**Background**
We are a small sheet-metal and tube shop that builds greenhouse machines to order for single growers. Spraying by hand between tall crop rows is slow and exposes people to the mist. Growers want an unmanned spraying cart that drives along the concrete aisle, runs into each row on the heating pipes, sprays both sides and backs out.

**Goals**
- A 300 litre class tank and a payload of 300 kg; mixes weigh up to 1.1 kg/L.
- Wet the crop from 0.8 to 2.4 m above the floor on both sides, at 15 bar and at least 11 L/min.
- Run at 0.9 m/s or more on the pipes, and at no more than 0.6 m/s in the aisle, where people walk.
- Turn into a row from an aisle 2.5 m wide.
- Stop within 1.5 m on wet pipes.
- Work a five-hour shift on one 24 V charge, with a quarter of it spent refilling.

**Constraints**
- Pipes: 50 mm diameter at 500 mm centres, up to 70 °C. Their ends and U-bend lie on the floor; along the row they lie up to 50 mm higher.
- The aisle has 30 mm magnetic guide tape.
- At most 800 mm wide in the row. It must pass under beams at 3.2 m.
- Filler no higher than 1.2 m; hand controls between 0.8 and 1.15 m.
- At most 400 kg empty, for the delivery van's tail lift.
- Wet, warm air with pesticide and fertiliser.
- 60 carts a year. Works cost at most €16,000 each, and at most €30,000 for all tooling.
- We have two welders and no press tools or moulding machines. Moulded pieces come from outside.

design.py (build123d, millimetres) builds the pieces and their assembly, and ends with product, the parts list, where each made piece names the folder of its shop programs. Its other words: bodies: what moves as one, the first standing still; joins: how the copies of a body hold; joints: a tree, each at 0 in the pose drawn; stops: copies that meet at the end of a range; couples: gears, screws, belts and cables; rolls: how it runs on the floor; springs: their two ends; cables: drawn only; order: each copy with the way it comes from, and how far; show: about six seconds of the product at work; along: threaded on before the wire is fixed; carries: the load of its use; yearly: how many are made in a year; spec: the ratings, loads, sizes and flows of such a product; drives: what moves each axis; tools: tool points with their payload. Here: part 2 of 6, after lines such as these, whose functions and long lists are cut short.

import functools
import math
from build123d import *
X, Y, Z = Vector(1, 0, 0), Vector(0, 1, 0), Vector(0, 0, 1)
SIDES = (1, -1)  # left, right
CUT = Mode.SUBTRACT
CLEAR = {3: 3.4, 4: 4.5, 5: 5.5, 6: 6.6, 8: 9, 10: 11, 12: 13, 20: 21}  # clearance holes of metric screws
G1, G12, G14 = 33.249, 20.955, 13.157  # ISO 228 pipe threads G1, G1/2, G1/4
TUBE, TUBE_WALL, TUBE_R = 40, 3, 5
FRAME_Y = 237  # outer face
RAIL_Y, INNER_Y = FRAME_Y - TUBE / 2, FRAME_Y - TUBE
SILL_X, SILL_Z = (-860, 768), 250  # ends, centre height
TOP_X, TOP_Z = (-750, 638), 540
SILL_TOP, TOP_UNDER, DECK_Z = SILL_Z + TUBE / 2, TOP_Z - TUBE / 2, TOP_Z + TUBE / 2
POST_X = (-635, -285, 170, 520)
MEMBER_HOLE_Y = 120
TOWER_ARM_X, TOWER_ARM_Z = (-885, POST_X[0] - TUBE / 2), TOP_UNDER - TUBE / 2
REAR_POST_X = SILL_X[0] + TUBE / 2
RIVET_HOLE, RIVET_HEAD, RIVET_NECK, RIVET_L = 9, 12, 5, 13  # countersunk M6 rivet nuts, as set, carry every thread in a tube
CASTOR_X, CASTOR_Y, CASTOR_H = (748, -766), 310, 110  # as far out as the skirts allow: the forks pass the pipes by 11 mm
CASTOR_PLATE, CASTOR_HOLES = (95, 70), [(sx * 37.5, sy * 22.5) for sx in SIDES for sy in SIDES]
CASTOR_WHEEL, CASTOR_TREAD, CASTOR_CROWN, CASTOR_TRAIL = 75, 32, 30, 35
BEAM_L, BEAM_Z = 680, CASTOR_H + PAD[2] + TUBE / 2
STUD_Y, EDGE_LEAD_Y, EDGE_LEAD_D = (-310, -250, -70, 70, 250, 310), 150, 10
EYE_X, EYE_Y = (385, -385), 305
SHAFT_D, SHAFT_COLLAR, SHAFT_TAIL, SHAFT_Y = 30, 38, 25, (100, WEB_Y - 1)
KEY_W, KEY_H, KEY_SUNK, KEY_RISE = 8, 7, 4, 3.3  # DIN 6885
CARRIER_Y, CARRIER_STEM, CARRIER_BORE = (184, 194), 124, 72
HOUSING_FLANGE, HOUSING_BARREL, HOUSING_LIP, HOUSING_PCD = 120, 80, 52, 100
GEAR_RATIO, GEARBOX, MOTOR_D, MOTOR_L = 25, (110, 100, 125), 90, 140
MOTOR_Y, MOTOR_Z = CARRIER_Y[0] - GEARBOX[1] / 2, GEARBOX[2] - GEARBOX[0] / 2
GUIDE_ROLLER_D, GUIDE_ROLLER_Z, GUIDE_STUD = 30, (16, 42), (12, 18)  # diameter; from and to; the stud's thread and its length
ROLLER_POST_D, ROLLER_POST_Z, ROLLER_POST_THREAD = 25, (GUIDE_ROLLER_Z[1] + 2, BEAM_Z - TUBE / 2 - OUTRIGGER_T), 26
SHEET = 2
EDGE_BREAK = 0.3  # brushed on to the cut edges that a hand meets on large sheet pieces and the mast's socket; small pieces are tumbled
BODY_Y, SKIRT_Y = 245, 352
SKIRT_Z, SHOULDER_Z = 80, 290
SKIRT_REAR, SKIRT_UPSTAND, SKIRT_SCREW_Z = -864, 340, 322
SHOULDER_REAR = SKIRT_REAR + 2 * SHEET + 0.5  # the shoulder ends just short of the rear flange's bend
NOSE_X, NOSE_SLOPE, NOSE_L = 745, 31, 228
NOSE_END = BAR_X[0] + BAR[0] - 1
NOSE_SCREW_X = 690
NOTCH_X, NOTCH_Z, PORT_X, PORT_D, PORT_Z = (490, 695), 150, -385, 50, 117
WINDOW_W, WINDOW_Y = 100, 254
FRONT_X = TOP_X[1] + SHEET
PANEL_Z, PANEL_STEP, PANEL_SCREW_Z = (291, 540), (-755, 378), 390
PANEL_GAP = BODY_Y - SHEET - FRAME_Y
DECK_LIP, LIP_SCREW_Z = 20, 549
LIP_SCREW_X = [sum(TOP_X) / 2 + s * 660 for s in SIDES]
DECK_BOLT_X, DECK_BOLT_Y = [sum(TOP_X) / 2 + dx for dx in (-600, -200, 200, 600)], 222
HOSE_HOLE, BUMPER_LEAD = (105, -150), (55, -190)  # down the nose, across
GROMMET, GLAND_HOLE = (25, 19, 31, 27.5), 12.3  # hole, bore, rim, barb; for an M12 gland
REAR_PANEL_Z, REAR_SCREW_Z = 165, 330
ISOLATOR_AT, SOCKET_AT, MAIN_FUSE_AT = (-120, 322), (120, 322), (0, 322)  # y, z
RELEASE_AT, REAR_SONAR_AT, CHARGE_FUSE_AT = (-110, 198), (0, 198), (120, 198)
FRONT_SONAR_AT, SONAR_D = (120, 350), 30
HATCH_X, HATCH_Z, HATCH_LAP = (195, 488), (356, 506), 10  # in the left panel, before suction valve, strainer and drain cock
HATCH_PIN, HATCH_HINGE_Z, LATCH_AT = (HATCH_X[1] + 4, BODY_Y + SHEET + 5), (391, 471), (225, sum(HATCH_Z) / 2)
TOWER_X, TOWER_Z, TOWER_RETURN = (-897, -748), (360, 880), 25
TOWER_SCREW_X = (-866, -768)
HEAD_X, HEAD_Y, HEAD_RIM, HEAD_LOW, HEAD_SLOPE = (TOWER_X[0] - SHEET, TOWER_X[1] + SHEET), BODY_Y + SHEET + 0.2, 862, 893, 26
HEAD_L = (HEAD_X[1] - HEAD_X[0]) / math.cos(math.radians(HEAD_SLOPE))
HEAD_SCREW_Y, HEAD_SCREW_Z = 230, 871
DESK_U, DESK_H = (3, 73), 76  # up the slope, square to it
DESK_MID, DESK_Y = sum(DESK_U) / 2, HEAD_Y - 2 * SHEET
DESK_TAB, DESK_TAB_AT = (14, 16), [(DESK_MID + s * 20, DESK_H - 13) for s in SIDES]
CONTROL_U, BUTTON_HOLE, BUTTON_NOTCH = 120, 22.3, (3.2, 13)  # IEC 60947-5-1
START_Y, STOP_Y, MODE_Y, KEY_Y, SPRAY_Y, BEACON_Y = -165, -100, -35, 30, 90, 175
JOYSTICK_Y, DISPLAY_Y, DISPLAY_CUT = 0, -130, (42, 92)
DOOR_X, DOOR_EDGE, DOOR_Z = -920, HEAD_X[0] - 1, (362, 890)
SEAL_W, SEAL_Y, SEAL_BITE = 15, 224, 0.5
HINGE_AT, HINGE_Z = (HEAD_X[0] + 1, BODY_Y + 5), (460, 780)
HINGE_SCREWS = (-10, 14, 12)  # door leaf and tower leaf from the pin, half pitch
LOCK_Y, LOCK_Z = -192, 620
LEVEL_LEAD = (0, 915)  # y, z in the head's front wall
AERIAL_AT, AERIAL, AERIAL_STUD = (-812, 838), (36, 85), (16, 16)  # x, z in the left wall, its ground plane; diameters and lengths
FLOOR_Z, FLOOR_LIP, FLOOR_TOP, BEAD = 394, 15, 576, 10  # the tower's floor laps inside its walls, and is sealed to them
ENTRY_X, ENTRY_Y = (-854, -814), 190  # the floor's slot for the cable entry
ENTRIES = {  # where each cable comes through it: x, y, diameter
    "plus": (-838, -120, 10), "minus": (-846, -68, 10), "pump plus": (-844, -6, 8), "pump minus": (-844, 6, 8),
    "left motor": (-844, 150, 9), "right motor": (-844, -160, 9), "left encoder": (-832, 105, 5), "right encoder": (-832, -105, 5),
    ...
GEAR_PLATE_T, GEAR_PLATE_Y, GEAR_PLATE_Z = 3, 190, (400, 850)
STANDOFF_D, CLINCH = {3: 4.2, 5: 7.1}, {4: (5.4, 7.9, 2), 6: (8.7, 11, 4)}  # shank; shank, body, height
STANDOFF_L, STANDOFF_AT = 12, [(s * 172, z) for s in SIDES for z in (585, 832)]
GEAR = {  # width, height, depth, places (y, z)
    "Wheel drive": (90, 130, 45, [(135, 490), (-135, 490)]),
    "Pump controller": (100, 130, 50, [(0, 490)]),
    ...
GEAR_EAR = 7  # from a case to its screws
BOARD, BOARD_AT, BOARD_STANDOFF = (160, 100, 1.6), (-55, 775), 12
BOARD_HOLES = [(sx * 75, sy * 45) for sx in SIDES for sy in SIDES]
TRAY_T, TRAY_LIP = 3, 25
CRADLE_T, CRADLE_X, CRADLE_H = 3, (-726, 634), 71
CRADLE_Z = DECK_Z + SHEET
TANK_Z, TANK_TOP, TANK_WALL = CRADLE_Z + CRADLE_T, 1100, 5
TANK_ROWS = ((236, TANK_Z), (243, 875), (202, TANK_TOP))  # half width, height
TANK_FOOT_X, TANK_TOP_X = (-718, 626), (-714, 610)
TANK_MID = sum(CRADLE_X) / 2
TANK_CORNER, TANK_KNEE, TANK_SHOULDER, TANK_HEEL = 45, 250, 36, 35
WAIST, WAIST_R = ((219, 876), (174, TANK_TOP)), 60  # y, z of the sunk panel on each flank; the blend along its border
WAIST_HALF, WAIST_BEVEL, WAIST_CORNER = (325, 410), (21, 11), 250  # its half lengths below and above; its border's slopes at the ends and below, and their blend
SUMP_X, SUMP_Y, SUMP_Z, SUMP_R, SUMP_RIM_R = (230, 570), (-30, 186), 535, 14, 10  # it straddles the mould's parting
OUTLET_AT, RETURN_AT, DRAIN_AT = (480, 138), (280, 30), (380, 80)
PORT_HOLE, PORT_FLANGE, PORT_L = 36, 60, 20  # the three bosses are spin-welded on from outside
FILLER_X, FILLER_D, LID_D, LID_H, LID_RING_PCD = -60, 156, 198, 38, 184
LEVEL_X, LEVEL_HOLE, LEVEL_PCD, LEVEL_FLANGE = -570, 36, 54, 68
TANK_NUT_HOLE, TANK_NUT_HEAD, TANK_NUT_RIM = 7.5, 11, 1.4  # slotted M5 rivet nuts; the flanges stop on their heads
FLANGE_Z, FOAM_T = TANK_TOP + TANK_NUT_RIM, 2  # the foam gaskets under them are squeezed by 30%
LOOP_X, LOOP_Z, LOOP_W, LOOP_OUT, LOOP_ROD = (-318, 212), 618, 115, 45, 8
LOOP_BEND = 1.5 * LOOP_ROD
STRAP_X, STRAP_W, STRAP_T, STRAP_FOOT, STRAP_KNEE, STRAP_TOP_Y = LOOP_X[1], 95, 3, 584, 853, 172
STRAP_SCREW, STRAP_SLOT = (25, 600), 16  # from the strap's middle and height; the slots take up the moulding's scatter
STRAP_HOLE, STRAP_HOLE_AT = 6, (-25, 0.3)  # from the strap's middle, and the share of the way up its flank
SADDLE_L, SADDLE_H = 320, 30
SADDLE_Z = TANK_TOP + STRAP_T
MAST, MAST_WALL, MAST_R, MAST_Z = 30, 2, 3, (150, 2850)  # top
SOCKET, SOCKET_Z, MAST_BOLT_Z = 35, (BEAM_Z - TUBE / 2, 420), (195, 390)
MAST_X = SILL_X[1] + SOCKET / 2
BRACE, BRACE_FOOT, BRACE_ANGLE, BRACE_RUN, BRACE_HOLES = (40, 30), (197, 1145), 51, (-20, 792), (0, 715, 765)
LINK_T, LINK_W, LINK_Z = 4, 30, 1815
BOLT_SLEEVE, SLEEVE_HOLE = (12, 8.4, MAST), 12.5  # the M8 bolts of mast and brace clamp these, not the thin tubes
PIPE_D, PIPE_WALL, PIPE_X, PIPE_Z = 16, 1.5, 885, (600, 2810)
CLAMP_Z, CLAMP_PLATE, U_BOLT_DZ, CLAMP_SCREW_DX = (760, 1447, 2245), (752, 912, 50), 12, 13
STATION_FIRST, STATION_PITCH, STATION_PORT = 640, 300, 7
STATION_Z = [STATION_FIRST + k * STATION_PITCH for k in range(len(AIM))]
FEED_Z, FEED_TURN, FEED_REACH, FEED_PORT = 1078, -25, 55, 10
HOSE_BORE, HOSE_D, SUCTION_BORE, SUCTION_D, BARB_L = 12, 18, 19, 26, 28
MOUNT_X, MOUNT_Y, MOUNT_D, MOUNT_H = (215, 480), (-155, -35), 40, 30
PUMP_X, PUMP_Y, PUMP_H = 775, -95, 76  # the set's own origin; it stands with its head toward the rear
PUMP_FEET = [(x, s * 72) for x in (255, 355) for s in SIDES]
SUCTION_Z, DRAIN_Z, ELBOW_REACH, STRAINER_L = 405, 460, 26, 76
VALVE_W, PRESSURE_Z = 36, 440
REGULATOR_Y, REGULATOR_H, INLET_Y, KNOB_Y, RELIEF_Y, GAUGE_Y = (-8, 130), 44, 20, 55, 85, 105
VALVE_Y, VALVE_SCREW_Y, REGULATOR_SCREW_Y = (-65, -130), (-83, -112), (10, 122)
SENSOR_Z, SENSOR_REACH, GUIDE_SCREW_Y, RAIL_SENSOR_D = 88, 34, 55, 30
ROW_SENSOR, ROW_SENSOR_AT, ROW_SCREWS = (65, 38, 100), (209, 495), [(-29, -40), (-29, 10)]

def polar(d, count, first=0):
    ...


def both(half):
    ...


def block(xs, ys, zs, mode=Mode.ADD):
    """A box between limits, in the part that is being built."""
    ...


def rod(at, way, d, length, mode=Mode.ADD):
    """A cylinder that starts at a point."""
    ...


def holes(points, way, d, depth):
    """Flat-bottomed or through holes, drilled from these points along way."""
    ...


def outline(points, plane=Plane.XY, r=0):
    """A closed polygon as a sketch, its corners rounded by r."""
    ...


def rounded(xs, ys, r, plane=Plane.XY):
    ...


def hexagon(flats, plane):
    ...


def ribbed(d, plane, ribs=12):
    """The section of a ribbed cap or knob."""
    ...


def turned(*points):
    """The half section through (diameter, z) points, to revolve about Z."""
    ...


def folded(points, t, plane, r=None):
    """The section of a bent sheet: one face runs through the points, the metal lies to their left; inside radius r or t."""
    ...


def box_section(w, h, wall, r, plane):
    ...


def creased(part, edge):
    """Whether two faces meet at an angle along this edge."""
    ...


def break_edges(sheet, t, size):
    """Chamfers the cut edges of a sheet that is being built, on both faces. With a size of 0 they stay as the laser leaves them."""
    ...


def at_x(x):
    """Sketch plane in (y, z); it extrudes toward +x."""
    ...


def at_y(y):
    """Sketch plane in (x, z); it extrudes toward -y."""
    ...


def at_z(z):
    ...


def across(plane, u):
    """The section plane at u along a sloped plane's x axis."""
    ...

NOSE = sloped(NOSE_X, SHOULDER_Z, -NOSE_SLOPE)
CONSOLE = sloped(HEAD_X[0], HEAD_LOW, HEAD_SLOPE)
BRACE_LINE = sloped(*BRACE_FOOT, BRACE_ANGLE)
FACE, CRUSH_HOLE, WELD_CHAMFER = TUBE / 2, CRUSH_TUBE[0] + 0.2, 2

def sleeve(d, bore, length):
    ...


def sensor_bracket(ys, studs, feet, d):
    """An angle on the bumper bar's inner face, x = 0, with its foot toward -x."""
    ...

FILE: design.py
def make_rail_bracket():
    """Built about the middle of its two studs; either hole takes the sensor."""
    studs = both((STUD_Y[5] - STUD_Y[4]) / 2)
    return sensor_bracket(both(52), studs, studs, RAIL_SENSOR_D + 0.5)


REAR_SENSOR_REACH, REAR_BRACKET_W = 50, 42


def make_rear_rail_bracket():
    """An angle that is welded to the back of the rear castor beam, x = 0."""
    half = REAR_BRACKET_W / 2
    with BuildPart() as bracket:
        extrude(folded([(-REAR_SENSOR_REACH - half, SENSOR_Z), (0, SENSOR_Z), (0, BEAM_Z + 10)], TRAY_T, at_y(half)), REAR_BRACKET_W, dir=-Y)
        holes([(-REAR_SENSOR_REACH, 0, SENSOR_Z)], Z, RAIL_SENSOR_D + 0.5, TRAY_T)
    return bracket.part


GEAR_SCREWS = [(y, z + s * (h / 2 + GEAR_EAR)) for w, h, d, places in GEAR.values() for y, z in places for s in SIDES]
BOARD_POSTS = [(BOARD_AT[0] + u, BOARD_AT[1] + v) for u, v in BOARD_HOLES]


def make_gear_plate():
    with BuildPart() as plate:
        extrude(rounded(both(GEAR_PLATE_Y), GEAR_PLATE_Z, 6, at_x(0)), GEAR_PLATE_T, dir=X)
        holes([(0, y, z) for y, z in STANDOFF_AT], X, CLEAR[5], GEAR_PLATE_T)
        holes([(0, y, z) for y, z in GEAR_SCREWS], X, CLINCH[4][0], GEAR_PLATE_T)
        holes([(0, y, z) for y, z in BOARD_POSTS], X, STANDOFF_D[3], GEAR_PLATE_T)
    return plate.part


def make_control_board():
    with BuildPart() as board:
        block(both(BOARD[0] / 2), both(BOARD[1] / 2), (0, BOARD[2]))
        holes(BOARD_HOLES, Z, 3.2, BOARD[2])
    return board.part


# ======== Covers, most of them built where they sit on the cart

def make_left_skirt(edge_break=EDGE_BREAK):
    wall, inner = SKIRT_Y - SHEET, BODY_Y - 1
    drop = 7 / math.cos(math.radians(NOSE_SLOPE))
    nose = lambda x: (x, SHOULDER_Z - drop - (x - NOSE_X) * math.tan(math.radians(NOSE_SLOPE)))
    with BuildPart() as skirt:
        section = [(SKIRT_Y, SKIRT_Z), (SKIRT_Y, SHOULDER_Z), (FRAME_Y + SHEET, SHOULDER_Z), (FRAME_Y + SHEET, SKIRT_UPSTAND)]
        extrude(folded(section, SHEET, at_x(SHOULDER_REAR)), NOSE_X - 3 - SHOULDER_REAR, dir=X)
        block((TOP_X[1] - 2, NOSE_X), (0, inner), (0, SKIRT_UPSTAND), CUT)  # the front panel lies here
        extrude(outline([(NOSE_X - 3, SKIRT_Z), (NOSE_END, SKIRT_Z), nose(NOSE_END), nose(NOSE_X - 3)], at_y(SKIRT_Y)), SHEET, dir=-Y)
        extrude(folded([(SKIRT_Y, -20), (SKIRT_Y, 0), (inner, 0)], SHEET, across(NOSE, 4)), NOSE_L - 4, dir=NOSE.x_dir)
        extrude(folded([(SKIRT_REAR + 20, SKIRT_Y), (SKIRT_REAR, SKIRT_Y), (SKIRT_REAR, inner)], SHEET, at_z(SKIRT_Z)), SHOULDER_Z - 7 - SKIRT_Z, dir=Z)
        for x in EYE_X:  # windows for the lifting eyes, run through the bend
            block((x - WINDOW_W / 2, x + WINDOW_W / 2), (WINDOW_Y, SKIRT_Y), (SHOULDER_Z - 9, SHOULDER_Z), CUT)
        extrude(rounded(NOTCH_X, (0, NOTCH_Z), 8, at_y(SKIRT_Y)), SHEET, dir=-Y, mode=CUT)
        holes([(PORT_X, wall, PORT_Z)], Y, PORT_D, SHEET)
        holes([(x, FRAME_Y, SKIRT_SCREW_Z) for x in POST_X], Y, CLEAR[6], SHEET)
        break_edges(skirt, SHEET, edge_break)
    return skirt.part


def make_right_skirt(edge_break=EDGE_BREAK):
    with BuildPart() as skirt:
        add(make_left_skirt(edge_break))
        mirror(about=Plane.XZ, mode=Mode.REPLACE)
    return skirt.part


def make_side_panel(edge_break=EDGE_BREAK):
    (low, high), (step_x, step_z) = PANEL_Z, PANEL_STEP
    with BuildPart() as panel:
        with BuildSketch(at_y(SHEET / 2)) as face:
            Polygon((SILL_X[0], low), (FRONT_X, low), (FRONT_X, high), (step_x, high), (step_x, step_z), (SILL_X[0], step_z), align=None)
            fillet(face.vertices().group_by(Axis.Y)[-1].sort_by(Axis.X)[0], 15)
            fillet(face.vertices().group_by(Axis.X)[0], 3)
            with Locations(*[(x, PANEL_SCREW_Z) for x in POST_X]):
                Circle(CLEAR[6] / 2, mode=CUT)
        extrude(amount=SHEET, dir=-Y)
        break_edges(panel, SHEET, edge_break)
    return panel.part


def make_left_side_panel(edge_break=EDGE_BREAK):
    (x0, x1), (z0, z1) = HATCH_X, HATCH_Z
    with BuildPart() as panel:
        add(make_side_panel(edge_break=0))
        extrude(rounded((x0 + HATCH_LAP, x1 - 1), (z0 + HATCH_LAP, z1 - HATCH_LAP), 6, at_y(SHEET / 2)), SHEET, dir=-Y, mode=CUT)
        holes([(HATCH_PIN[0] + HINGE_SCREWS[1], SHEET / 2, z + s * HINGE_SCREWS[2]) for z in HATCH_HINGE_Z for s in SIDES], -Y, CLINCH[4][0], SHEET)
        break_edges(panel, SHEET, edge_break)
    return panel.part


def make_hatch(edge_break=EDGE_BREAK):
    with BuildPart() as hatch:
        with BuildSketch(at_y(BODY_Y + SHEET)):
            add(rounded(HATCH_X, HATCH_Z, 8))
            with Locations(*[(HATCH_PIN[0] + HINGE_SCREWS[0], z + s * HINGE_SCREWS[2]) for z in HATCH_HINGE_Z for s in SIDES]):
                Circle(CLINCH[4][0] / 2, mode=CUT)
        extrude(amount=SHEET, dir=-Y)
        break_edges(hatch, SHEET, edge_break)
        extrude(lock_hole(LATCH_AT, at_y(BODY_Y + SHEET)), SHEET, dir=-Y, mode=CUT)
    return hatch.part


def lock_hole(at, plane):
    """A hole with two flats."""
    with BuildSketch(plane) as sketch:
        with Locations(at):
            Circle(19.2 / 2)
            Rectangle(20, 16.2, mode=Mode.INTERSECT)
    return sketch.sketch


def make_front_panel(edge_break=EDGE_BREAK):
    half, tip = BODY_Y - SHEET - 0.5, NOSE.from_local_coords((NOSE_L, 0, 0))
    with BuildPart() as panel:
        extrude(folded([(tip.X, tip.Z), (NOSE_X, SHOULDER_Z), (FRONT_X, SHOULDER_Z), (FRONT_X, DECK_Z - 1)], SHEET, at_y(half)), 2 * half, dir=-Y)
        socket = [(MAST_X + s * (SOCKET / 2 + 3) - NOSE_X) / math.cos(math.radians(NOSE_SLOPE)) for s in (-1, 1)]
        extrude(rounded(socket, both(SOCKET / 2 + 2), 3, NOSE), SHEET, dir=-NOSE.z_dir, mode=CUT)
        break_edges(panel, SHEET, edge_break)
        holes([NOSE.from_local_coords(HOSE_HOLE)], -NOSE.z_dir, GROMMET[0] + 0.2, SHEET)
        holes([NOSE.from_local_coords(BUMPER_LEAD)], -NOSE.z_dir, GLAND_HOLE, SHEET)
        holes([(FRONT_X, s * MEMBER_HOLE_Y, TOP_Z) for s in SIDES], -X, CLEAR[6], SHEET)
        holes([(NOSE_SCREW_X, s * RAIL_Y, SHOULDER_Z) for s in SIDES], -Z, CLEAR[6], SHEET)
        y, z = ROW_SENSOR_AT
        holes([(FRONT_X, s * y, z - 25) for s in SIDES], -X, 16, SHEET)  # the row sensors' plugs
        holes([(FRONT_X, s * (y + dy), z + dz) for s in SIDES for dy, dz in ROW_SCREWS], -X, CLEAR[4], SHEET)
        holes([(FRONT_X, y, PRESSURE_Z) for y in (KNOB_Y, GAUGE_Y)], -X, 20, SHEET)
        holes([(FRONT_X, y, PRESSURE_Z) for y in VALVE_SCREW_Y + REGULATOR_SCREW_Y], -X, CLEAR[5], SHEET)
        holes([(FRONT_X, *FRONT_SONAR_AT)], -X, SONAR_D + 0.5, SHEET)
    return panel.part


def make_rear_panel(edge_break=EDGE_BREAK):
    half, x, top = BODY_Y - SHEET - 3, SILL_X[0], PANEL_STEP[1]
    with BuildPart() as panel:
        extrude(folded([(x, REAR_PANEL_Z), (x, top), (TOWER_X[0] + 4, top)], SHEET, at_y(half)), 2 * half, dir=-Y)
        break_edges(panel, SHEET, edge_break)
        holes([(x, s * y, z) for s in SIDES for y, z in ((MEMBER_HOLE_Y, SILL_Z), (RAIL_Y, REAR_SCREW_Z))], -X, CLEAR[6], SHEET)
        holes([(x, *ISOLATOR_AT), (x, *SOCKET_AT)], -X, 48, SHEET)
        holes([(x, y + s * 33, z) for y, z in (ISOLATOR_AT, SOCKET_AT) for s in SIDES], -X, CLEAR[4], SHEET)
        holes([(x, y + s * 50, z) for y, z in (MAIN_FUSE_AT, CHARGE_FUSE_AT) for s in SIDES], -X, CLEAR[4], SHEET)
        holes([(x, *REAR_SONAR_AT)], -X, SONAR_D + 0.5, SHEET)
        holes([(x, *RELEASE_AT)], -X, BUTTON_HOLE, SHEET)
    return panel.part


def sump_opening(z):
    return rounded((SUMP_X[0] - 12, SUMP_X[1] + 12), (SUMP_Y[0] - 12, SUMP_Y[1] + 12), 25, at_z(z))


def make_deck(edge_break=EDGE_BREAK):
    low = CRADLE_Z - DECK_LIP
    with BuildPart() as deck:
        extrude(folded([(BODY_Y, low), (BODY_Y, CRADLE_Z), (-BODY_Y, CRADLE_Z), (-BODY_Y, low)], SHEET, at_x(TOP_X[0])), FRONT_X - TOP_X[0], dir=X)
        extrude(sump_opening(DECK_Z), SHEET, dir=Z, mode=CUT)
        holes([(x, s * DECK_BOLT_Y, DECK_Z) for x in DECK_BOLT_X for s in SIDES], Z, CLEAR[6], SHEET)
        holes([(x, -BODY_Y, LIP_SCREW_Z) for x in LIP_SCREW_X], Y, CLEAR[6], 2 * BODY_Y)
        break_edges(deck, SHEET, edge_break)
    return deck.part


def make_tower(edge_break=EDGE_BREAK):
    (rear, front), (low, high), lip = TOWER_X, TOWER_Z, BODY_Y - TOWER_RETURN
    with BuildPart() as tower:
        section = [(rear, -lip), (rear, -BODY_Y), (front, -BODY_Y), (front, BODY_Y), (rear, BODY_Y), (rear, lip)]
        extrude(folded(section, SHEET, at_z(low)), high - low, dir=Z)
        block((PANEL_STEP[0] - 3, front), both(BODY_Y), (low, CRADLE_Z + 2), CUT)  # the floor's front wall stands here
        block((SILL_X[0] - 3, front), both(BODY_Y), (low, PANEL_STEP[1] + 4), CUT)
        break_edges(tower, SHEET, edge_break)
        holes([(x, -BODY_Y, TOWER_ARM_Z) for x in TOWER_SCREW_X], Y, CLEAR[6], 2 * BODY_Y)
        holes([(x, s * HEAD_SCREW_Y, HEAD_SCREW_Z) for x in (rear, front - SHEET) for s in SIDES], X, CLINCH[4][0], SHEET)
        holes([(HINGE_AT[0] + HINGE_SCREWS[1], BODY_Y, z + s * HINGE_SCREWS[2]) for z in HINGE_Z for s in SIDES], -Y, CLINCH[4][0], SHEET)
        holes([(front, y, z) for y, z in STANDOFF_AT], -X, STANDOFF_D[5], SHEET)
        holes([(AERIAL_AT[0], BODY_Y, AERIAL_AT[1])], -Y, AERIAL_STUD[0] + 0.3, SHEET)
    return tower.part


FLOOR_X = (TOWER_X[0] + SHEET, TOWER_X[1] - SHEET)


def make_tower_floor():
    """It shuts the cabinet off from the chassis: a front wall, the floor, and a lip for the door's seal. Posts and arms are welded in all round."""
    (rear, front), gap = FLOOR_X, FACE + 0.2
    with BuildPart() as floor:
        section = [(front - SHEET, FLOOR_TOP), (front - SHEET, FLOOR_Z), (rear, FLOOR_Z), (rear, FLOOR_Z - FLOOR_LIP)]
        extrude(folded(section, SHEET, at_y(FRAME_Y)), 2 * FRAME_Y, dir=-Y)
        for s in SIDES:
            notch = (s * (RAIL_Y - gap), s * SKIRT_Y)
            extrude(rounded((REAR_POST_X - gap, REAR_POST_X + gap), notch, TUBE_R, at_z(FLOOR_Z)), SHEET, dir=-Z, mode=CUT)
            extrude(rounded(notch, (TOWER_ARM_Z - gap, TOWER_ARM_Z + gap), TUBE_R, at_x(front)), SHEET, dir=-X, mode=CUT)
        extrude(rounded(ENTRY_X, both(ENTRY_Y), 4, at_z(FLOOR_Z)), SHEET, dir=-Z, mode=CUT)
    return floor.part


HEAD_SECTION = [(HEAD_X[1], HEAD_RIM), (HEAD_X[1], CONSOLE.from_local_coords((HEAD_L, 0)).Z), (HEAD_X[0], HEAD_LOW), (HEAD_X[0], HEAD_RIM)]
DESK_SECTION = [(DESK_U[1], 0), (DESK_U[1], DESK_H), (DESK_U[0], DESK_H), (DESK_U[0], 0)]


def end_plate(section):
    """It covers the end of a folded hood; the seam is welded all along and dressed."""
    with BuildPart() as plate:
        with BuildSketch(at_y(SHEET / 2)) as face:
            Polygon(*section, align=None)
            fillet(face.vertices().sort_by(Axis.Y)[2:], 2 * SHEET)
        extrude(amount=SHEET, dir=-Y)
    return plate.part


def make_console_cheek():
    return end_plate(HEAD_SECTION)


def make_desk_end():
    return end_plate(DESK_SECTION)


def make_desk_tab():
    with BuildPart() as tab:
        extrude(rounded(both(DESK_TAB[0] / 2), both(DESK_TAB[1] / 2), 3), SHEET, dir=Z)
    return tab.part


def make_console_head():
    rear, front = HEAD_X
    with BuildPart() as head:
        extrude(folded(HEAD_SECTION, SHEET, at_y(HEAD_Y - SHEET)), 2 * (HEAD_Y - SHEET), dir=-Y)
        with BuildSketch(CONSOLE):
            with Locations(*[(CONTROL_U, y) for y in (STOP_Y, BEACON_Y)]):
                Circle(BUTTON_HOLE / 2)
            with Locations(*[(CONTROL_U, y) for y in (START_Y, MODE_Y, KEY_Y, SPRAY_Y)]):
                Circle(BUTTON_HOLE / 2)
                Rectangle(*BUTTON_NOTCH, align=(Align.CENTER, Align.MIN))
        extrude(amount=-SHEET, mode=CUT)
        extrude(rounded((DESK_U[0] + 10, DESK_U[1] - 10), (-190, 40), 8, CONSOLE), SHEET, dir=-CONSOLE.z_dir, mode=CUT)  # into the desk
        holes([(x, s * HEAD_SCREW_Y, HEAD_SCREW_Z) for x in (rear, front - SHEET) for s in SIDES], X, CLEAR[4], SHEET)
        holes([(front, *LEVEL_LEAD)], -X, GLAND_HOLE, SHEET)
    return head.part


def make_desk():
    """The raised box on the console; x runs up the slope."""
    with BuildPart() as desk:
        extrude(folded(DESK_SECTION, SHEET, at_y(DESK_Y - SHEET)), 2 * (DESK_Y - SHEET), dir=-Y)
        holes([(DESK_MID, JOYSTICK_Y, DESK_H)], -Z, BUTTON_HOLE, SHEET)
        with Locations((DESK_MID, DISPLAY_Y, DESK_H)):
            Box(*DISPLAY_CUT, 2 * SHEET, mode=CUT)
    return desk.part


def make_door(edge_break=EDGE_BREAK):
    (low, high), edge = DOOR_Z, DOOR_EDGE
    with BuildPart() as door:
        extrude(folded([(edge, BODY_Y), (DOOR_X, BODY_Y), (DOOR_X, -BODY_Y), (edge, -BODY_Y)], SHEET, at_z(low + 5)), high - low - 10, dir=Z)
        extrude(folded([(edge, high), (DOOR_X, high), (DOOR_X, low), (edge, low)], SHEET, at_y(BODY_Y - 5)), 2 * (BODY_Y - 5), dir=-Y)
        holes([(HINGE_AT[0] + HINGE_SCREWS[0], BODY_Y, z + s * HINGE_SCREWS[2]) for z in HINGE_Z for s in SIDES], -Y, CLINCH[4][0], SHEET)
        break_edges(door, SHEET, edge_break)
        extrude(lock_hole((LOCK_Y, LOCK_Z), at_x(DOOR_X)), SHEET, dir=X, mode=CUT)
    return door.part


# ======== Tank, cradle and strap

@functools.cache
def tank_body(wall=0):
    """The tank's outside, or with wall the room inside it."""
    (y0, z0), (y1, z1) = WAIST
    lean = (y0 - y1) / (z1 - z0)
    panel, high = Plane(origin=(TANK_MID, y0, z0), x_dir=-X, z_dir=(0, 1, lean)), math.dist(*WAIST)
    (below, above), splay = WAIST_HALF, math.degrees(math.atan2(WAIST_HALF[1] - WAIST_HALF[0], high))
    with BuildPart() as waist:  # what a sunk panel and its bevelled border take away
        extrude(outline([(-2 * above, -high), (2 * above, -high), (2 * above, 2 * high), (-2 * above, 2 * high)], panel.offset(-wall)), 45)
        for u, turn, slope in ((0, 0, WAIST_BEVEL[1]), *[(s * below, s * (90 - splay), WAIST_BEVEL[0]) for s in SIDES]):
            split(bisect_by=Plane(panel.location * Pos(u, 0, 0) * Rot(0, 0, turn) * Rot(-slope, 0, 0)).offset(-wall))
        sill = waist.faces().filter_by(lambda f: abs(f.normal_at().X) < 0.01 and -0.9 < f.normal_at().dot(panel.y_dir) < -0.1)[0]
        fillet(sill.edges().filter_by(Axis.X, reverse=True), WAIST_CORNER + wall)
        fillet(waist.faces().sort_by(Axis(panel.origin, panel.z_dir))[0].edges().sort_by(Axis.Z)[:-1], WAIST_R + wall)
    with BuildPart() as sump:
        extrude(rounded((SUMP_X[0] + wall, SUMP_X[1] - wall), (SUMP_Y[0] + wall, SUMP_Y[1] - wall), 25 - wall, at_z(TANK_Z + 10)), TANK_Z + 10 - SUMP_Z - wall, dir=-Z, taper=3)
        fillet(sump.edges().group_by(Axis.Z)[0], SUMP_R - wall)
    with BuildPart() as body:
        rows = [(half - wall, z + dz) for (half, z), dz in zip(TANK_ROWS, (wall, 0, -wall))]
        with BuildSketch(at_x(0)) as section:
            Polygon(*rows, *[(-y, z) for y, z in rows[::-1]], align=None)
            fillet(section.vertices().group_by(Axis.Y)[1], TANK_KNEE - wall)
        extrude(amount=1000, both=True)
        (x0, x1), (x2, x3) = TANK_FOOT_X, TANK_TOP_X
        extrude(outline([(x0 + wall, TANK_Z), (x1 - wall, TANK_Z), (x3 - wall, TANK_TOP), (x2 + wall, TANK_TOP)], at_y(0)), 1000, both=True, mode=Mode.INTERSECT)
        level = lambda z: [e for e in body.edges() if abs(e.bounding_box().min.Z - z) + abs(e.bounding_box().max.Z - z) < 0.01]
        fillet([e for e in body.edges() if e.bounding_box().size.Z > 1], TANK_CORNER - wall)
        add([waist.part, waist.part.mirror(Plane.XZ)], mode=CUT)
        fillet([e for e in body.edges() if creased(body.part, e) and e not in level(rows[0][1]) + level(rows[2][1])], WAIST_R - wall)
        fillet(level(rows[2][1]), TANK_SHOULDER - wall)
        fillet(level(rows[0][1]), TANK_HEEL - wall)
        add(sump.part)
        fillet([e for e in level(rows[0][1]) if SUMP_X[0] - 1 < e.center().X < SUMP_X[1] + 1 and SUMP_Y[0] - 1 < e.center().Y < SUMP_Y[1] + 1], SUMP_RIM_R + wall)
    return body.part


def make_tank():
    with BuildPart() as tank:
        add(tank_body())
        add(tank_body(TANK_WALL), mode=CUT)
        holes([(FILLER_X, 0, TANK_TOP)], -Z, FILLER_D, 10)
        holes([(LEVEL_X, 0, TANK_TOP)], -Z, LEVEL_HOLE, 10)
        holes([(x, y, TANK_TOP) for x, y in LID_SCREWS + LEVEL_SCREWS], -Z, TANK_NUT_HOLE, 10)
        holes([(*at, SUMP_Z) for at in (OUTLET_AT, DRAIN_AT, RETURN_AT)], Z, PORT_HOLE, 10)
    return tank.part


LID_SCREWS = [(FILLER_X + x, y) for x, y in polar(LID_RING_PCD, 6)]
LEVEL_SCREWS = [(LEVEL_X + x, y) for x, y in polar(LEVEL_PCD, 4, 45)]


def make_cradle(edge_break=EDGE_BREAK):
    (rear, front), top, t = CRADLE_X, CRADLE_Z + CRADLE_H, CRADLE_T
    with BuildPart() as cradle:
        extrude(folded([(-BODY_Y, top), (-BODY_Y, CRADLE_Z), (BODY_Y, CRADLE_Z), (BODY_Y, top)], t, at_x(rear + 8)), front - rear - 16, dir=X)
        extrude(folded([(rear, top), (rear, CRADLE_Z), (front, CRADLE_Z), (front, top)], t, at_y(BODY_Y - 8)), 2 * (BODY_Y - 8), dir=-Y)
        for s in SIDES:  # the long sides close the corners
            block(CRADLE_X, (s * BODY_Y, s * (BODY_Y - t)), (CRADLE_Z + 9, top))
        extrude(sump_opening(CRADLE_Z), t, dir=Z, mode=CUT)
        for x in (-610, -340, -70):  # windows in the floor
            extrude(rounded((x, x + 190), both(140), 25, at_z(CRADLE_Z)), t, dir=Z, mode=CUT)
        holes([(x, s * DECK_BOLT_Y, CRADLE_Z) for x in DECK_BOLT_X for s in SIDES], Z, CLEAR[6], t)
        holes([(STRAP_X + s * STRAP_SCREW[0], -BODY_Y, STRAP_SCREW[1]) for s in SIDES], Y, CLINCH[6][0], 2 * BODY_Y)
        holes([(x + s * LOOP_W / 2, -BODY_Y, LOOP_Z) for x in LOOP_X for s in SIDES], Y, LOOP_ROD + 0.2, 2 * BODY_Y)
        holes([(x, -BODY_Y, CRADLE_Z + 29) for x in (TANK_MID, TANK_MID + 490)], Y, 10, 2 * BODY_Y)  # drains
        break_edges(cradle, t, edge_break)
    return cradle.part


def make_loop():
    """A lashing loop of round rod; the cradle's wall lies under y = 0, and both ends go through it to be welded."""
    half = LOOP_W / 2
    with BuildPart() as loop:
        with BuildLine() as path:
            FilletPolyline((-half, -CRADLE_T), (-half, LOOP_OUT), (half, LOOP_OUT), (half, -CRADLE_T), radius=LOOP_BEND)
        with BuildSketch(Plane(origin=(-half, -CRADLE_T, 0), z_dir=Y)):
            Circle(LOOP_ROD / 2)
        sweep(path=path.line)
    return loop.part


def make_strap(edge_break=EDGE_BREAK):
    side = [(BODY_Y, STRAP_FOOT), (BODY_Y, STRAP_KNEE), (STRAP_TOP_Y, TANK_TOP)]
    with BuildPart() as strap:
        extrude(folded([(-y, z) for y, z in side] + side[::-1], STRAP_T, at_x(-STRAP_W / 2)), STRAP_W, dir=X)
        with BuildSketch(at_y(0)):
            with Locations(*[(s * STRAP_SCREW[0], STRAP_SCREW[1]) for s in SIDES]):
                SlotOverall(STRAP_SLOT, CLEAR[6], rotation=90)
        extrude(amount=SKIRT_Y, both=True, mode=CUT)
        (y0, z0), (y1, z1), (x, part) = *side[1:], STRAP_HOLE_AT
        for s in SIDES:
            holes([(x, s * (y0 + (y1 - y0) * part), z0 + (z1 - z0) * part)], (0, s * (z1 - z0), y0 - y1), STRAP_HOLE, STRAP_T)
        break_edges(strap, STRAP_T, edge_break)
    return strap.part


def make_saddle(edge_break=EDGE_BREAK):
    half = STRAP_W / 2
    with BuildPart() as saddle:
        extrude(folded([(-half, SADDLE_H), (-half, 0), (half, 0), (half, SADDLE_H)], STRAP_T, at_y(SADDLE_L / 2)), SADDLE_L, dir=-Y)
        fillet(saddle.edges().filter_by(Axis.X).group_by(Axis.Z)[-1], 15)
        break_edges(saddle, STRAP_T, edge_break)
    return saddle.part


def make_brace_lug():
    """Built about the brace's bolt."""
    foot = SADDLE_Z + STRAP_T - BRACE_FOOT[1]
    with BuildPart() as lug:
        with BuildSketch(at_y(LINK_T / 2)) as face:
            Polygon((-18, foot), (42, foot), (10, 16), (-18, 16), align=None)
            fillet(face.vertices().group_by(Axis.Y)[-1], 12)
            Circle(CLEAR[8] / 2, mode=CUT)
        extrude(amount=LINK_T, dir=-Y)
    return lug.part


# ======== Mast and boom

def make_mast():
    with BuildPart() as mast:
        extrude(box_section(MAST, MAST, MAST_WALL, MAST_R, at_z(MAST_Z[0])), MAST_Z[1] - MAST_Z[0])
        holes([(-MAST / 2, 0, z) for z in MAST_BOLT_Z], X, SLEEVE_HOLE, MAST)  # fore and aft, where a sideways push strains it least
        holes([(0, -MAST / 2, LINK_Z)], Y, SLEEVE_HOLE, MAST)
    return mast.part


def make_brace():
    with BuildPart() as brace:
        extrude(box_section(BRACE[1], BRACE[0], MAST_WALL, MAST_R, at_x(BRACE_RUN[0])), BRACE_RUN[1] - BRACE_RUN[0])
        holes([(x, -BRACE[1] / 2, 0) for x in BRACE_HOLES], Y, SLEEVE_HOLE, BRACE[1])
    return brace.part


LINK_HOLES = [(p.X, p.Z) for p in (BRACE_LINE.from_local_coords((u, 0, 0)) for u in BRACE_HOLES[1:])] + [(MAST_X, LINK_Z)]

def make_brace_link():
    """Built about its bolt in the mast."""
    eyes = [Vector(x - MAST_X, z - LINK_Z) for x, z in LINK_HOLES]
    with BuildPart() as link:
        with BuildSketch(at_y(LINK_T / 2)):
            for a, b in zip(eyes, eyes[1:]):
                SlotCenterPoint((a + b) / 2, b, LINK_W)
            with Locations(*eyes):
                Circle(CLEAR[8] / 2, mode=CUT)
        extrude(amount=LINK_T, dir=-Y)
    return link.part


def make_pipe_plate():
    """Built about the mast's axis; it lies on the mast's left face."""
    x0, x1, tall = CLAMP_PLATE
    with BuildPart() as plate:
        extrude(rounded((x0 - MAST_X, x1 - MAST_X), both(tall / 2), 6, at_y(MAST / 2)), LINK_T, dir=Y)
        holes([(sx * (MAST / 2 + 3), MAST / 2, sz * U_BOLT_DZ) for sx in SIDES for sz in SIDES], Y, CLEAR[6], LINK_T)
        holes([(PIPE_X - MAST_X + s * CLAMP_SCREW_DX, MAST / 2, 0) for s in SIDES], Y, CLEAR[6], LINK_T)
    return plate.part


def make_spray_pipe():
    with BuildPart() as pipe:
        revolve(turned(*[(d, z) for d, zs in ((PIPE_D, PIPE_Z), (PIPE_D - 2 * PIPE_WALL, PIPE_Z[::-1])) for z in zs]), Axis.Z)
        holes([(-PIPE_D / 2, 0, z) for z in STATION_Z], X, STATION_PORT, PIPE_D)
        holes([(0, 0, FEED_Z)], X.rotate(Axis.Z, FEED_TURN), FEED_PORT, PIPE_D)
    return pipe.part


# ======== Standard fasteners

FLATS = {4: 7, 6: 10, 8: 13, 10: 16, 12: 18, 20: 30}
HEX_KEY = {3: 2.5, 4: 3, 5: 4, 6: 5, 8: 6, 10: 8}


@functools.cache
def fastener(name):
    """A screw, nut or standoff by its standard's name, such as "ISO4762 M8x35"."""
    kind, size = name.split()
    d, length = (*map(float, size.lstrip("M").split("x")), 0)[:2]
    with BuildPart() as part:
        if kind in ("ISO10511", "ISO4032"):
            high = {4: 3.2, 6: 5.2, 8: 6.8, 10: 8.4, 12: 10.8, 20: 18}[d]
            extrude(hexagon(FLATS[d], Plane.XY), high, dir=Z)
            if kind == "ISO10511":
                rod((0, 0, high), Z, 0.9 * FLATS[d], max(0.3 * d, 1.8))
            holes([(0, 0)], Z, d, 2 * d)
        elif kind == "STANDOFF":
            add(sleeve(STANDOFF_D[d], d, length))
        elif kind == "CLINCH":
            shank, body, high = CLINCH[d]
            revolve(turned((d, -0.9), (shank, -0.9), (shank, 0), (body, 0), (body, high), (d, high)), Axis.Z)
        elif kind == "ISO4035":
            add(ring_nut(FLATS[d], d, d / 2))
        elif kind == "ROD":
            rod((0, 0, 0), -Z, d, length)
        elif kind == "GLAND":
            revolve(turned((0, -8), (d, -8), (d, 5.5), (16.8, 5.5), (16.8, 16), (15.9, 18), (d, 22), (0, 22)), Axis.Z)
            extrude(hexagon(15, Plane.XY), 3.5, dir=Z)
            holes([(0, 0, -8)], Z, 6.5, 30)
        else:
            rod((0, 0, 0), -Z, d, length)
            if kind == "ISO4017":
                extrude(hexagon(FLATS[d], Plane.XY), {6: 4, 8: 5.3, 10: 6.4, 12: 7.5}[d], dir=Z)
            elif kind == "ISO4762":
                rod((0, 0, 0), Z, {3: 5.5, 4: 7, 5: 8.5, 6: 10, 8: 13}[d], d)
                extrude(hexagon(HEX_KEY[d], at_z(d)), 0.55 * d, dir=-Z, mode=CUT)
            elif kind == "ISO10642":
                revolve(turned((0, 0), (2.24 * d, 0), (d, -0.62 * d), (0, -0.62 * d)), Axis.Z)
                extrude(hexagon(0.6 * d, Plane.XY), 0.4 * d, dir=-Z, mode=CUT)
            else:  # button heads
                head, high = {4: 7.6, 5: 9.5, 6: 10.5, 8: 14}[d], 0.55 * d
                with BuildSketch(Plane.XZ):
                    with BuildLine():
                        Polyline((0.3 * head, high), (0, high), (0, 0), (head / 2, 0), (head / 2, 0.15 * high))
                        RadiusArc((0.3 * head, high), (head / 2, 0.15 * high), 0.6 * head)
                    make_face()
                revolve(axis=Axis.Z)
                extrude(hexagon(0.6 * d, at_z(high)), 0.6 * high, dir=-Z, mode=CUT)
    return part.part


def make_rivet_nut():
    """As set: flush with the tube's face at z = 0, its neck folded to a collar behind the wall."""
    sunk, collar = (RIVET_HEAD - RIVET_HOLE) / 2, [(RIVET_HOLE, -TUBE_WALL), (RIVET_HEAD, -TUBE_WALL), (RIVET_HEAD, -RIVET_NECK), (RIVET_HOLE, -RIVET_NECK)]
    with BuildPart() as nut:
        revolve(turned((6.6, 0), (RIVET_HEAD, 0), (RIVET_HOLE, -sunk), *collar, (RIVET_HOLE, -RIVET_L), (6, -RIVET_L), (6, -RIVET_NECK), (6.6, -RIVET_NECK)), Axis.Z)
    return nut.part


TANK_NUT_NECK, TANK_NUT_L, TANK_NUT_LEGS = 8, 14, 16


def make_tank_nut():
    """As set: its head lies on the tank's roof at z = 0, and its legs are folded out under it."""
    under = -TANK_WALL - 0.2  # the moulded wall is a little thick
    legs = [(TANK_NUT_HOLE, under), (TANK_NUT_LEGS, under), (TANK_NUT_LEGS, under - 2), (TANK_NUT_HOLE, under - 2)]
    with BuildPart() as nut:  # the four legs are drawn as one disc
        revolve(turned((6, TANK_NUT_RIM), (TANK_NUT_HEAD, TANK_NUT_RIM), (TANK_NUT_HEAD, 0), (TANK_NUT_HOLE, 0), *legs, (TANK_NUT_HOLE, -TANK_NUT_L),
                       (5, -TANK_NUT_L), (5, -TANK_NUT_NECK), (6, -TANK_NUT_NECK)), Axis.Z)
    return nut.part


def foam_gasket(d, bore, screws):
    with BuildPart() as gasket:
        add(sleeve(d, bore, FOAM_T))
        holes(screws, Z, TANK_NUT_HEAD + 0.2, FOAM_T)
    return gasket.part


def make_door_seal():
    """Stuck inside the door, all round."""
    # drawn solid, and as the shut door squeezes it: from 26 to 21 on the tower, 23 on the floor's lip and 19 on the console's rim
    wide, low, top, back = SEAL_W, FLOOR_Z - SHEET - SEAL_W, DOOR_Z[1] - 4, DOOR_X + SHEET
    with BuildPart() as seal:
        block((back, TOWER_X[0] + SEAL_BITE), both(SEAL_Y + wide), (low, top))
        block((back, TOWER_X[1]), both(SEAL_Y), (low + wide, top - wide), CUT)
        block((back, FLOOR_X[0] + SEAL_BITE), both(BODY_Y - TOWER_RETURN - 0.5), (low, low + wide))
        block((HEAD_X[0] + SEAL_BITE, TOWER_X[0] + SEAL_BITE), both(BODY_Y), (HEAD_RIM, top), CUT)
    return seal.part


def make_floor_sealant():
    """The bead between the floor's edge and a side of the tower."""
    (rear, front), low = FLOOR_X, FLOOR_Z - SHEET
    with BuildPart() as bead:
        corners = [(rear, low), (front, low), (front, FLOOR_TOP), (front - BEAD, FLOOR_TOP), (front - BEAD, low + BEAD), (rear, low + BEAD)]
        extrude(outline(corners, at_y(PANEL_GAP / 2)), PANEL_GAP, dir=-Y)
        upright = bead.edges().filter_by(Axis.Z).group_by(Axis.X)
        fillet(upright[0] + upright[-1], SHEET)
    return bead.part


def make_cable_entry():
    """It snaps into the floor's slot; each cable is pushed through a membrane that closes round it."""
    grown = lambda by, z: rounded((ENTRY_X[0] - by, ENTRY_X[1] + by), both(ENTRY_Y + by), 4 + by, at_z(z))
    with BuildPart() as entry:
        extrude(grown(4, FLOOR_Z), 2.5, dir=Z)
        extrude(grown(0, FLOOR_Z), SHEET, dir=-Z)
        extrude(grown(0.7, FLOOR_Z - SHEET), 1.5, dir=-Z)
        extrude(grown(-1.5, FLOOR_Z + 1), 5, dir=-Z, mode=CUT)
        for x, y, d in ENTRIES.values():
            holes([(x, y, FLOOR_Z)], Z, d + 0.2, 3)
    return entry.part


def parallel_key(length):
    with BuildPart() as key:
        with BuildSketch():
            SlotOverall(length, KEY_W)
        extrude(amount=KEY_H)
    return key.part


def bearing_ring(sizes, outer):  # balls, cage and seals aren't drawn
    bore, shoulder, outside, width = sizes
    return sleeve(outside, shoulder + 0.2, width) if outer else sleeve(shoulder, bore, width)


def make_hose_grommet():
    """Push-in grommet: a rim outside, and a coned barb that springs out behind the panel."""
    hole, bore, rim, barb = GROMMET
    with BuildPart() as part:
        revolve(turned((bore, 2), (rim, 2), (rim, 0), (hole, 0), (hole, -SHEET), (barb, -SHEET), (barb, -SHEET - 1), (hole - 1, -SHEET - 4),
                       (bore, -SHEET - 4)), Axis.Z)
        fillet(part.edges().filter_by(GeomType.CIRCLE).group_by(SortBy.RADIUS)[-1], 0.8)
    return part.part


def make_u_bolt():
    """Square U-bolt M6 round the mast; its legs point to +y."""
    half = MAST / 2 + 3
    with BuildPart() as bolt:
        with BuildLine() as path:
            FilletPolyline((-half, 31), (-half, -half), (half, -half), (half, 31), radius=5)
        with BuildSketch(Plane(origin=(-half, 31, 0), z_dir=Y)):
            Circle(3)
        sweep(path=path.line)
    return bolt.part


def make_pipe_clamp():
    """Half of a DIN 3015 clamp for 16 mm pipe; its back lies toward +y."""
    with BuildPart() as half:
        block(both(21), (0.5, MAST / 2), both(15))
        holes([(0, 0, -15)], Z, PIPE_D, 30)
        holes([(s * CLAMP_SCREW_DX, 0, 0) for s in SIDES], Y, CLEAR[6], MAST / 2)
    return half.part


def make_rubber_mount():
    with BuildPart() as mount:
        rod((0, 0, 0), Z, MOUNT_D, MOUNT_H)
        holes([(0, 0, 0), (0, 0, MOUNT_H - 11)], Z, 8, 11)
    return mount.part


# ======== Bought running gear

def make_castor_plate():
    with BuildPart() as plate:
        extrude(rounded(both(CASTOR_PLATE[0] / 2), both(CASTOR_PLATE[1] / 2), 8), 4, dir=-Z)
        holes(CASTOR_HOLES, -Z, CLEAR[8], 4)
        rod((0, 0, -4), -Z, 62, 8)
        rod((0, 0, -12), -Z, 14, 7)  # the king pin and its head
        rod((0, 0, -17), -Z, 24, 3)
    return plate.part


CASTOR_AXLE = (-CASTOR_TRAIL, 0, CASTOR_WHEEL / 2 - CASTOR_H)


def make_castor_fork():
    x, _, z = CASTOR_AXLE
    with BuildPart() as fork:
        rod((0, 0, -12.1), -Z, 62, 4.8)
        for y in (CASTOR_TREAD / 2 + 6, -CASTOR_TREAD / 2 - 2):
            extrude(outline([(21, -14), (-21, -14), (x - 14, z - 10), (x + 8, z - 12)], at_y(y), 1.5), 4, dir=-Y)
        rod((x, -CASTOR_TREAD / 2 - 8, z), Y, 12, CASTOR_TREAD + 16)
        holes([(0, 0, -12)], -Z, 14.1, 6)
    return fork.part


def make_castor_wheel():
    with BuildPart() as wheel:
        half, top = CASTOR_TREAD / 2, CASTOR_WHEEL / 2
        edge = top - CASTOR_CROWN + math.sqrt(CASTOR_CROWN ** 2 - half ** 2)
        with BuildSketch():  # crowned, it swivels on a small patch
            with BuildLine():
                Polyline((edge, half), (0, half), (0, -half), (edge, -half))
                ThreePointArc((edge, -half), (top, 0), (edge, half))
            make_face()
        revolve(axis=Axis.Y)
        rod((0, -CASTOR_TREAD / 2 - 1.8, 0), Y, 24, CASTOR_TREAD + 3.6)
        holes([(0, -CASTOR_TREAD, 0)], Y, 12.1, 2 * CASTOR_TREAD)
    return wheel.part


GUIDE_RACE, GUIDE_COLLAR, GUIDE_HEAD = 16, 20, 4


def make_guide_roller_stud():
    """Its collar bears on the post, and a hexagon key turns it from below."""
    low, high = GUIDE_ROLLER_Z
    with BuildPart() as stud:
        revolve(turned((0, low), (GUIDE_COLLAR, low), (GUIDE_COLLAR, low + GUIDE_HEAD), (GUIDE_RACE, low + GUIDE_HEAD), (GUIDE_RACE, high + 0.1),
                       (GUIDE_COLLAR, high + 0.1), (GUIDE_COLLAR, ROLLER_POST_Z[0]), (0, ROLLER_POST_Z[0])), Axis.Z)
        rod((0, 0, ROLLER_POST_Z[0]), Z, *GUIDE_STUD)
        extrude(hexagon(HEX_KEY[8], at_z(GUIDE_ROLLER_Z[0])), 6, dir=Z, mode=CUT)
    return stud.part


def make_guide_roller():
    low, high = GUIDE_ROLLER_Z
    with BuildPart() as roller:  # its needles and seals aren't drawn
        rod((0, 0, low), Z, GUIDE_ROLLER_D, high - low)
        fillet(roller.edges().filter_by(GeomType.CIRCLE), 2)
        holes([(0, 0, low)], Z, GUIDE_RACE + 0.1, high - low)
        holes([(0, 0, low)], Z, GUIDE_COLLAR + 0.5, GUIDE_HEAD + 0.1)
    return roller.part


# The gearmotor is built about the axle, at its distance from the centre plane.
GEARBOX_Y = (CARRIER_Y[0] - GEARBOX[1], CARRIER_Y[0])
MOTOR_TOP, BRAKE, ENCODER = MOTOR_Z + MOTOR_L, (76, 37), (52, 26)
CROWN_Y, CROWN_D, PINION_D = MOTOR_Y + 10, 92, 19


def make_gearbox_case():
    half, (inner, outer) = GEARBOX[0] / 2, GEARBOX_Y
    with BuildPart() as case:
        extrude(rounded(both(half), (-half, MOTOR_Z), 12, at_y(outer)), GEARBOX[1], dir=-Y)
        rod((0, outer, 0), Y, CARRIER_BORE - 0.04, 4)
        holes([(0, inner + 14, 0)], Y, CROWN_D + 4, GEARBOX[1] - 38)
        holes([(0, inner, 0)], Y, 40.1, GEARBOX[1] + 4)
        holes([(0, MOTOR_Y, MOTOR_Z)], -Z, PINION_D + 3, MOTOR_Z)
        holes([(x, outer, z) for x, z in polar(HOUSING_PCD, 4, 45)], -Y, 8, 18)
    return case.part


def make_gearbox_output():
    inner, outer = GEARBOX_Y
    with BuildPart() as output:
        rod((0, inner, 0), Y, 40, GEARBOX[1] + 4)
        rod((0, CROWN_Y, 0), Y, CROWN_D, 15.8)
        holes([(0, inner, 0)], Y, SHAFT_TAIL, GEARBOX[1] + 4)
        block((0, SHAFT_TAIL / 2 + KEY_RISE), (inner, outer + 4), both(KEY_W / 2), CUT)
    return output.part


def make_motor_stator():
    with BuildPart() as stator:
        extrude(rounded(both(47), (MOTOR_Y - 47, MOTOR_Y + 47), 10, at_z(MOTOR_Z)), 10, dir=Z)
        extrude(ribbed(MOTOR_D, Plane(origin=(0, MOTOR_Y, MOTOR_Z + 10)), 20), MOTOR_L - 10, dir=Z)
        rod((0, MOTOR_Y, MOTOR_TOP - 30), -Y, 24, MOTOR_D / 2 + 16)  # power plug
        holes([(0, MOTOR_Y, MOTOR_Z)], Z, 14.1, MOTOR_L)
        holes([(0, MOTOR_Y, MOTOR_Z + 22)], Z, 51, MOTOR_L - 44)
    return stator.part


def make_motor_rotor():
    with BuildPart() as rotor:
        rod((0, MOTOR_Y, 28), Z, PINION_D, 22)
        rod((0, MOTOR_Y, 50), Z, 14, MOTOR_TOP - 50)
        rod((0, MOTOR_Y, MOTOR_Z + 22.1), Z, 50, MOTOR_L - 44.2)
        rod((0, MOTOR_Y, MOTOR_TOP), Z, 10, BRAKE[1] + 15)
        rod((0, MOTOR_Y, MOTOR_TOP + 5.2), Z, 56, 5.6)  # brake disc
    return rotor.part


def make_motor_brake():
    with BuildPart() as brake:
        rod((0, MOTOR_Y, MOTOR_TOP), Z, *BRAKE)
        for s in SIDES:  # the release lever, and the anchor of its cable
            block((s * (BRAKE[0] / 2 - 2), s * (BRAKE[0] / 2 + 4)), (MOTOR_Y - 6, MOTOR_Y + 6), (MOTOR_TOP + 14, MOTOR_TOP + 80))
        rod((0, MOTOR_Y, MOTOR_TOP + 22), -Y, 12, BRAKE[0] / 2 + 12)
        holes([(0, MOTOR_Y, MOTOR_TOP)], Z, 11, BRAKE[1])
        holes([(0, MOTOR_Y, MOTOR_TOP + 5)], Z, 58, 6)
    return brake.part


def make_motor_encoder():
    foot = MOTOR_TOP + BRAKE[1]
    with BuildPart() as encoder:
        rod((0, MOTOR_Y, foot), Z, *ENCODER)
        rod((0, MOTOR_Y, foot + 14), -Y, 14, ENCODER[0] / 2 + 14)
        holes([(0, MOTOR_Y, foot)], Z, 10.1, 17)
    return encoder.part


# ======== Pump set and plumbing; the pump is built about its shaft

PUMP_MOTOR_X, LANTERN_X, CRANKCASE_X = (200, 385), (385, 455), (455, 575)
HEAD_SIDE, PUMP_IN, PUMP_OUT = -115, (CRANKCASE_X[1] - 8, -83, 1), (sum(CRANKCASE_X) / 2, -83, 46)


def make_pump_motor():
    x0, x1 = PUMP_MOTOR_X
    with BuildPart() as motor:
        extrude(ribbed(122, at_x(x0), 24), x1 - x0, dir=X)
        for x in sorted({x for x, y in PUMP_FEET}):
            block((x - 15, x + 15), both(84), (-PUMP_H, 8 - PUMP_H))
            block((x - 15, x + 15), both(35), (-PUMP_H, -45))
        block((x0 + 15, x0 + 75), both(28), (50, 84))  # terminal box
        holes([(x, y, -PUMP_H) for x, y in PUMP_FEET], Z, CLEAR[8], 8)
        holes([(x0 + 10, 0, 0)], X, 19.1, x1 - x0)
        holes([(x0 + 30, 0, 0)], X, 71, x1 - x0 - 55)
    return motor.part


def make_pump_rotor():
    x0, x1 = PUMP_MOTOR_X
    with BuildPart() as rotor:
        rod((x0 + 12, 0, 0), X, 19, x1 - x0 + 16)
        rod((x0 + 30.1, 0, 0), X, 70, x1 - x0 - 55.2)
    return rotor.part


def make_pump_coupling():
    x0 = LANTERN_X[0] + 8
    with BuildPart() as coupling:
        revolve(outline([(x0, 0), (x0, 20), (x0 + 20, 20), (x0 + 20, 27), (x0 + 34, 27), (x0 + 34, 20), (x0 + 54, 20), (x0 + 54, 0)]), Axis.X)
        holes([(x0, 0, 0), (x0 + 34, 0, 0)], X, 19, 20)
    return coupling.part


def make_pump_crank():
    with BuildPart() as crank:
        rod((LANTERN_X[0] + 42, 0, 0), X, 19, CRANKCASE_X[1] - LANTERN_X[0] - 50)
        for k, (y, z) in enumerate(polar(10, 3)):
            rod((CRANKCASE_X[0] + 20.1 + k * 27, y, z), X, 36, 25.8)
    return crank.part


def make_pump_body():
    x0, x1 = CRANKCASE_X
    with BuildPart() as body:
        rod((LANTERN_X[0], 0, 0), X, 110, x0 - LANTERN_X[0])
        holes([(LANTERN_X[0], 0, 0)], X, 90, x0 - LANTERN_X[0])
        holes([(sum(LANTERN_X) / 2, -60, 0)], Y, 11, 120)  # sight holes, too small for a finger
        extrude(rounded(both(50), both(52), 18, at_x(x0)), x1 - x0, dir=X)
        extrude(rounded((x0 + 8, x1 - 8), (HEAD_SIDE, -50), 8, at_z(-28)), PUMP_OUT[2] + 28, dir=Z)  # the valve head
        holes([(x0, 0, 0)], X, 19.1, x1 - x0 - 6)
        holes([(x0 + 20, 0, 0)], X, 64, 80)
        holes([PUMP_IN], -X, G1, 17)
        holes([PUMP_IN], -X, 22, 62)
        holes([PUMP_OUT], -Z, G12, 14)
        holes([PUMP_OUT], -Z, 14, PUMP_OUT[2] - PUMP_IN[2])
    return body.part


def hose_barb(thread, flats, hose):
    """Thread toward -z, hexagon on z = 0, tail above."""
    length = 16 if thread == G1 else 13
    with BuildPart() as barb:
        rod((0, 0, 0), -Z, thread, length)
        extrude(hexagon(flats, Plane.XY), 8, dir=Z)
        rod((0, 0, 8), Z, hose, BARB_L)  # the ribs that stretch the hose aren't drawn
        holes([(0, 0, -length)], Z, hose - 3, length + 8 + BARB_L)
    return barb.part


def elbow(thread, body, drop, reach, spigot, length):
    """Thread toward +z from z = 0; the side branch points to +x, drop below, with a spigot beyond reach."""
    bore, screwed = min(thread - 7, spigot - 3 if spigot < G1 else 25), 16 if thread == G1 else 13
    with BuildPart() as part:
        rod((0, 0, 0), Z, thread, screwed)
        rod((0, 0, 0), -Z, body, drop + body / 2)
        rod((0, 0, -drop), X, body - 4, reach)
        rod((reach, 0, -drop), X, spigot, length)
        holes([(0, 0, screwed)], -Z, bore + 1, screwed + drop + bore / 2 + 1)
        holes([(0, 0, -drop)], X, bore, reach + length)
    return part.part


BOSS_Z, JET_DROP, JET_RISE = SUMP_Z - PORT_L, 27, 75


def make_tank_boss():
    """z = 0 is the tank's outside; its pilot ends under the sump's floor, so the tank runs dry."""
    with BuildPart() as boss:
        revolve(turned((G1, -PORT_L), (44, -PORT_L), (44, -4), (PORT_FLANGE, -4), (PORT_FLANGE, 0), (PORT_HOLE - 0.2, 0), (PORT_HOLE - 0.2, TANK_WALL - 1),
                       (28, TANK_WALL - 1), (28, -3), (G1, -3)), Axis.Z)
    return boss.part


def make_long_elbow():
    return elbow(G1, 44, BOSS_Z - DRAIN_Z, ELBOW_REACH, G1, 16)
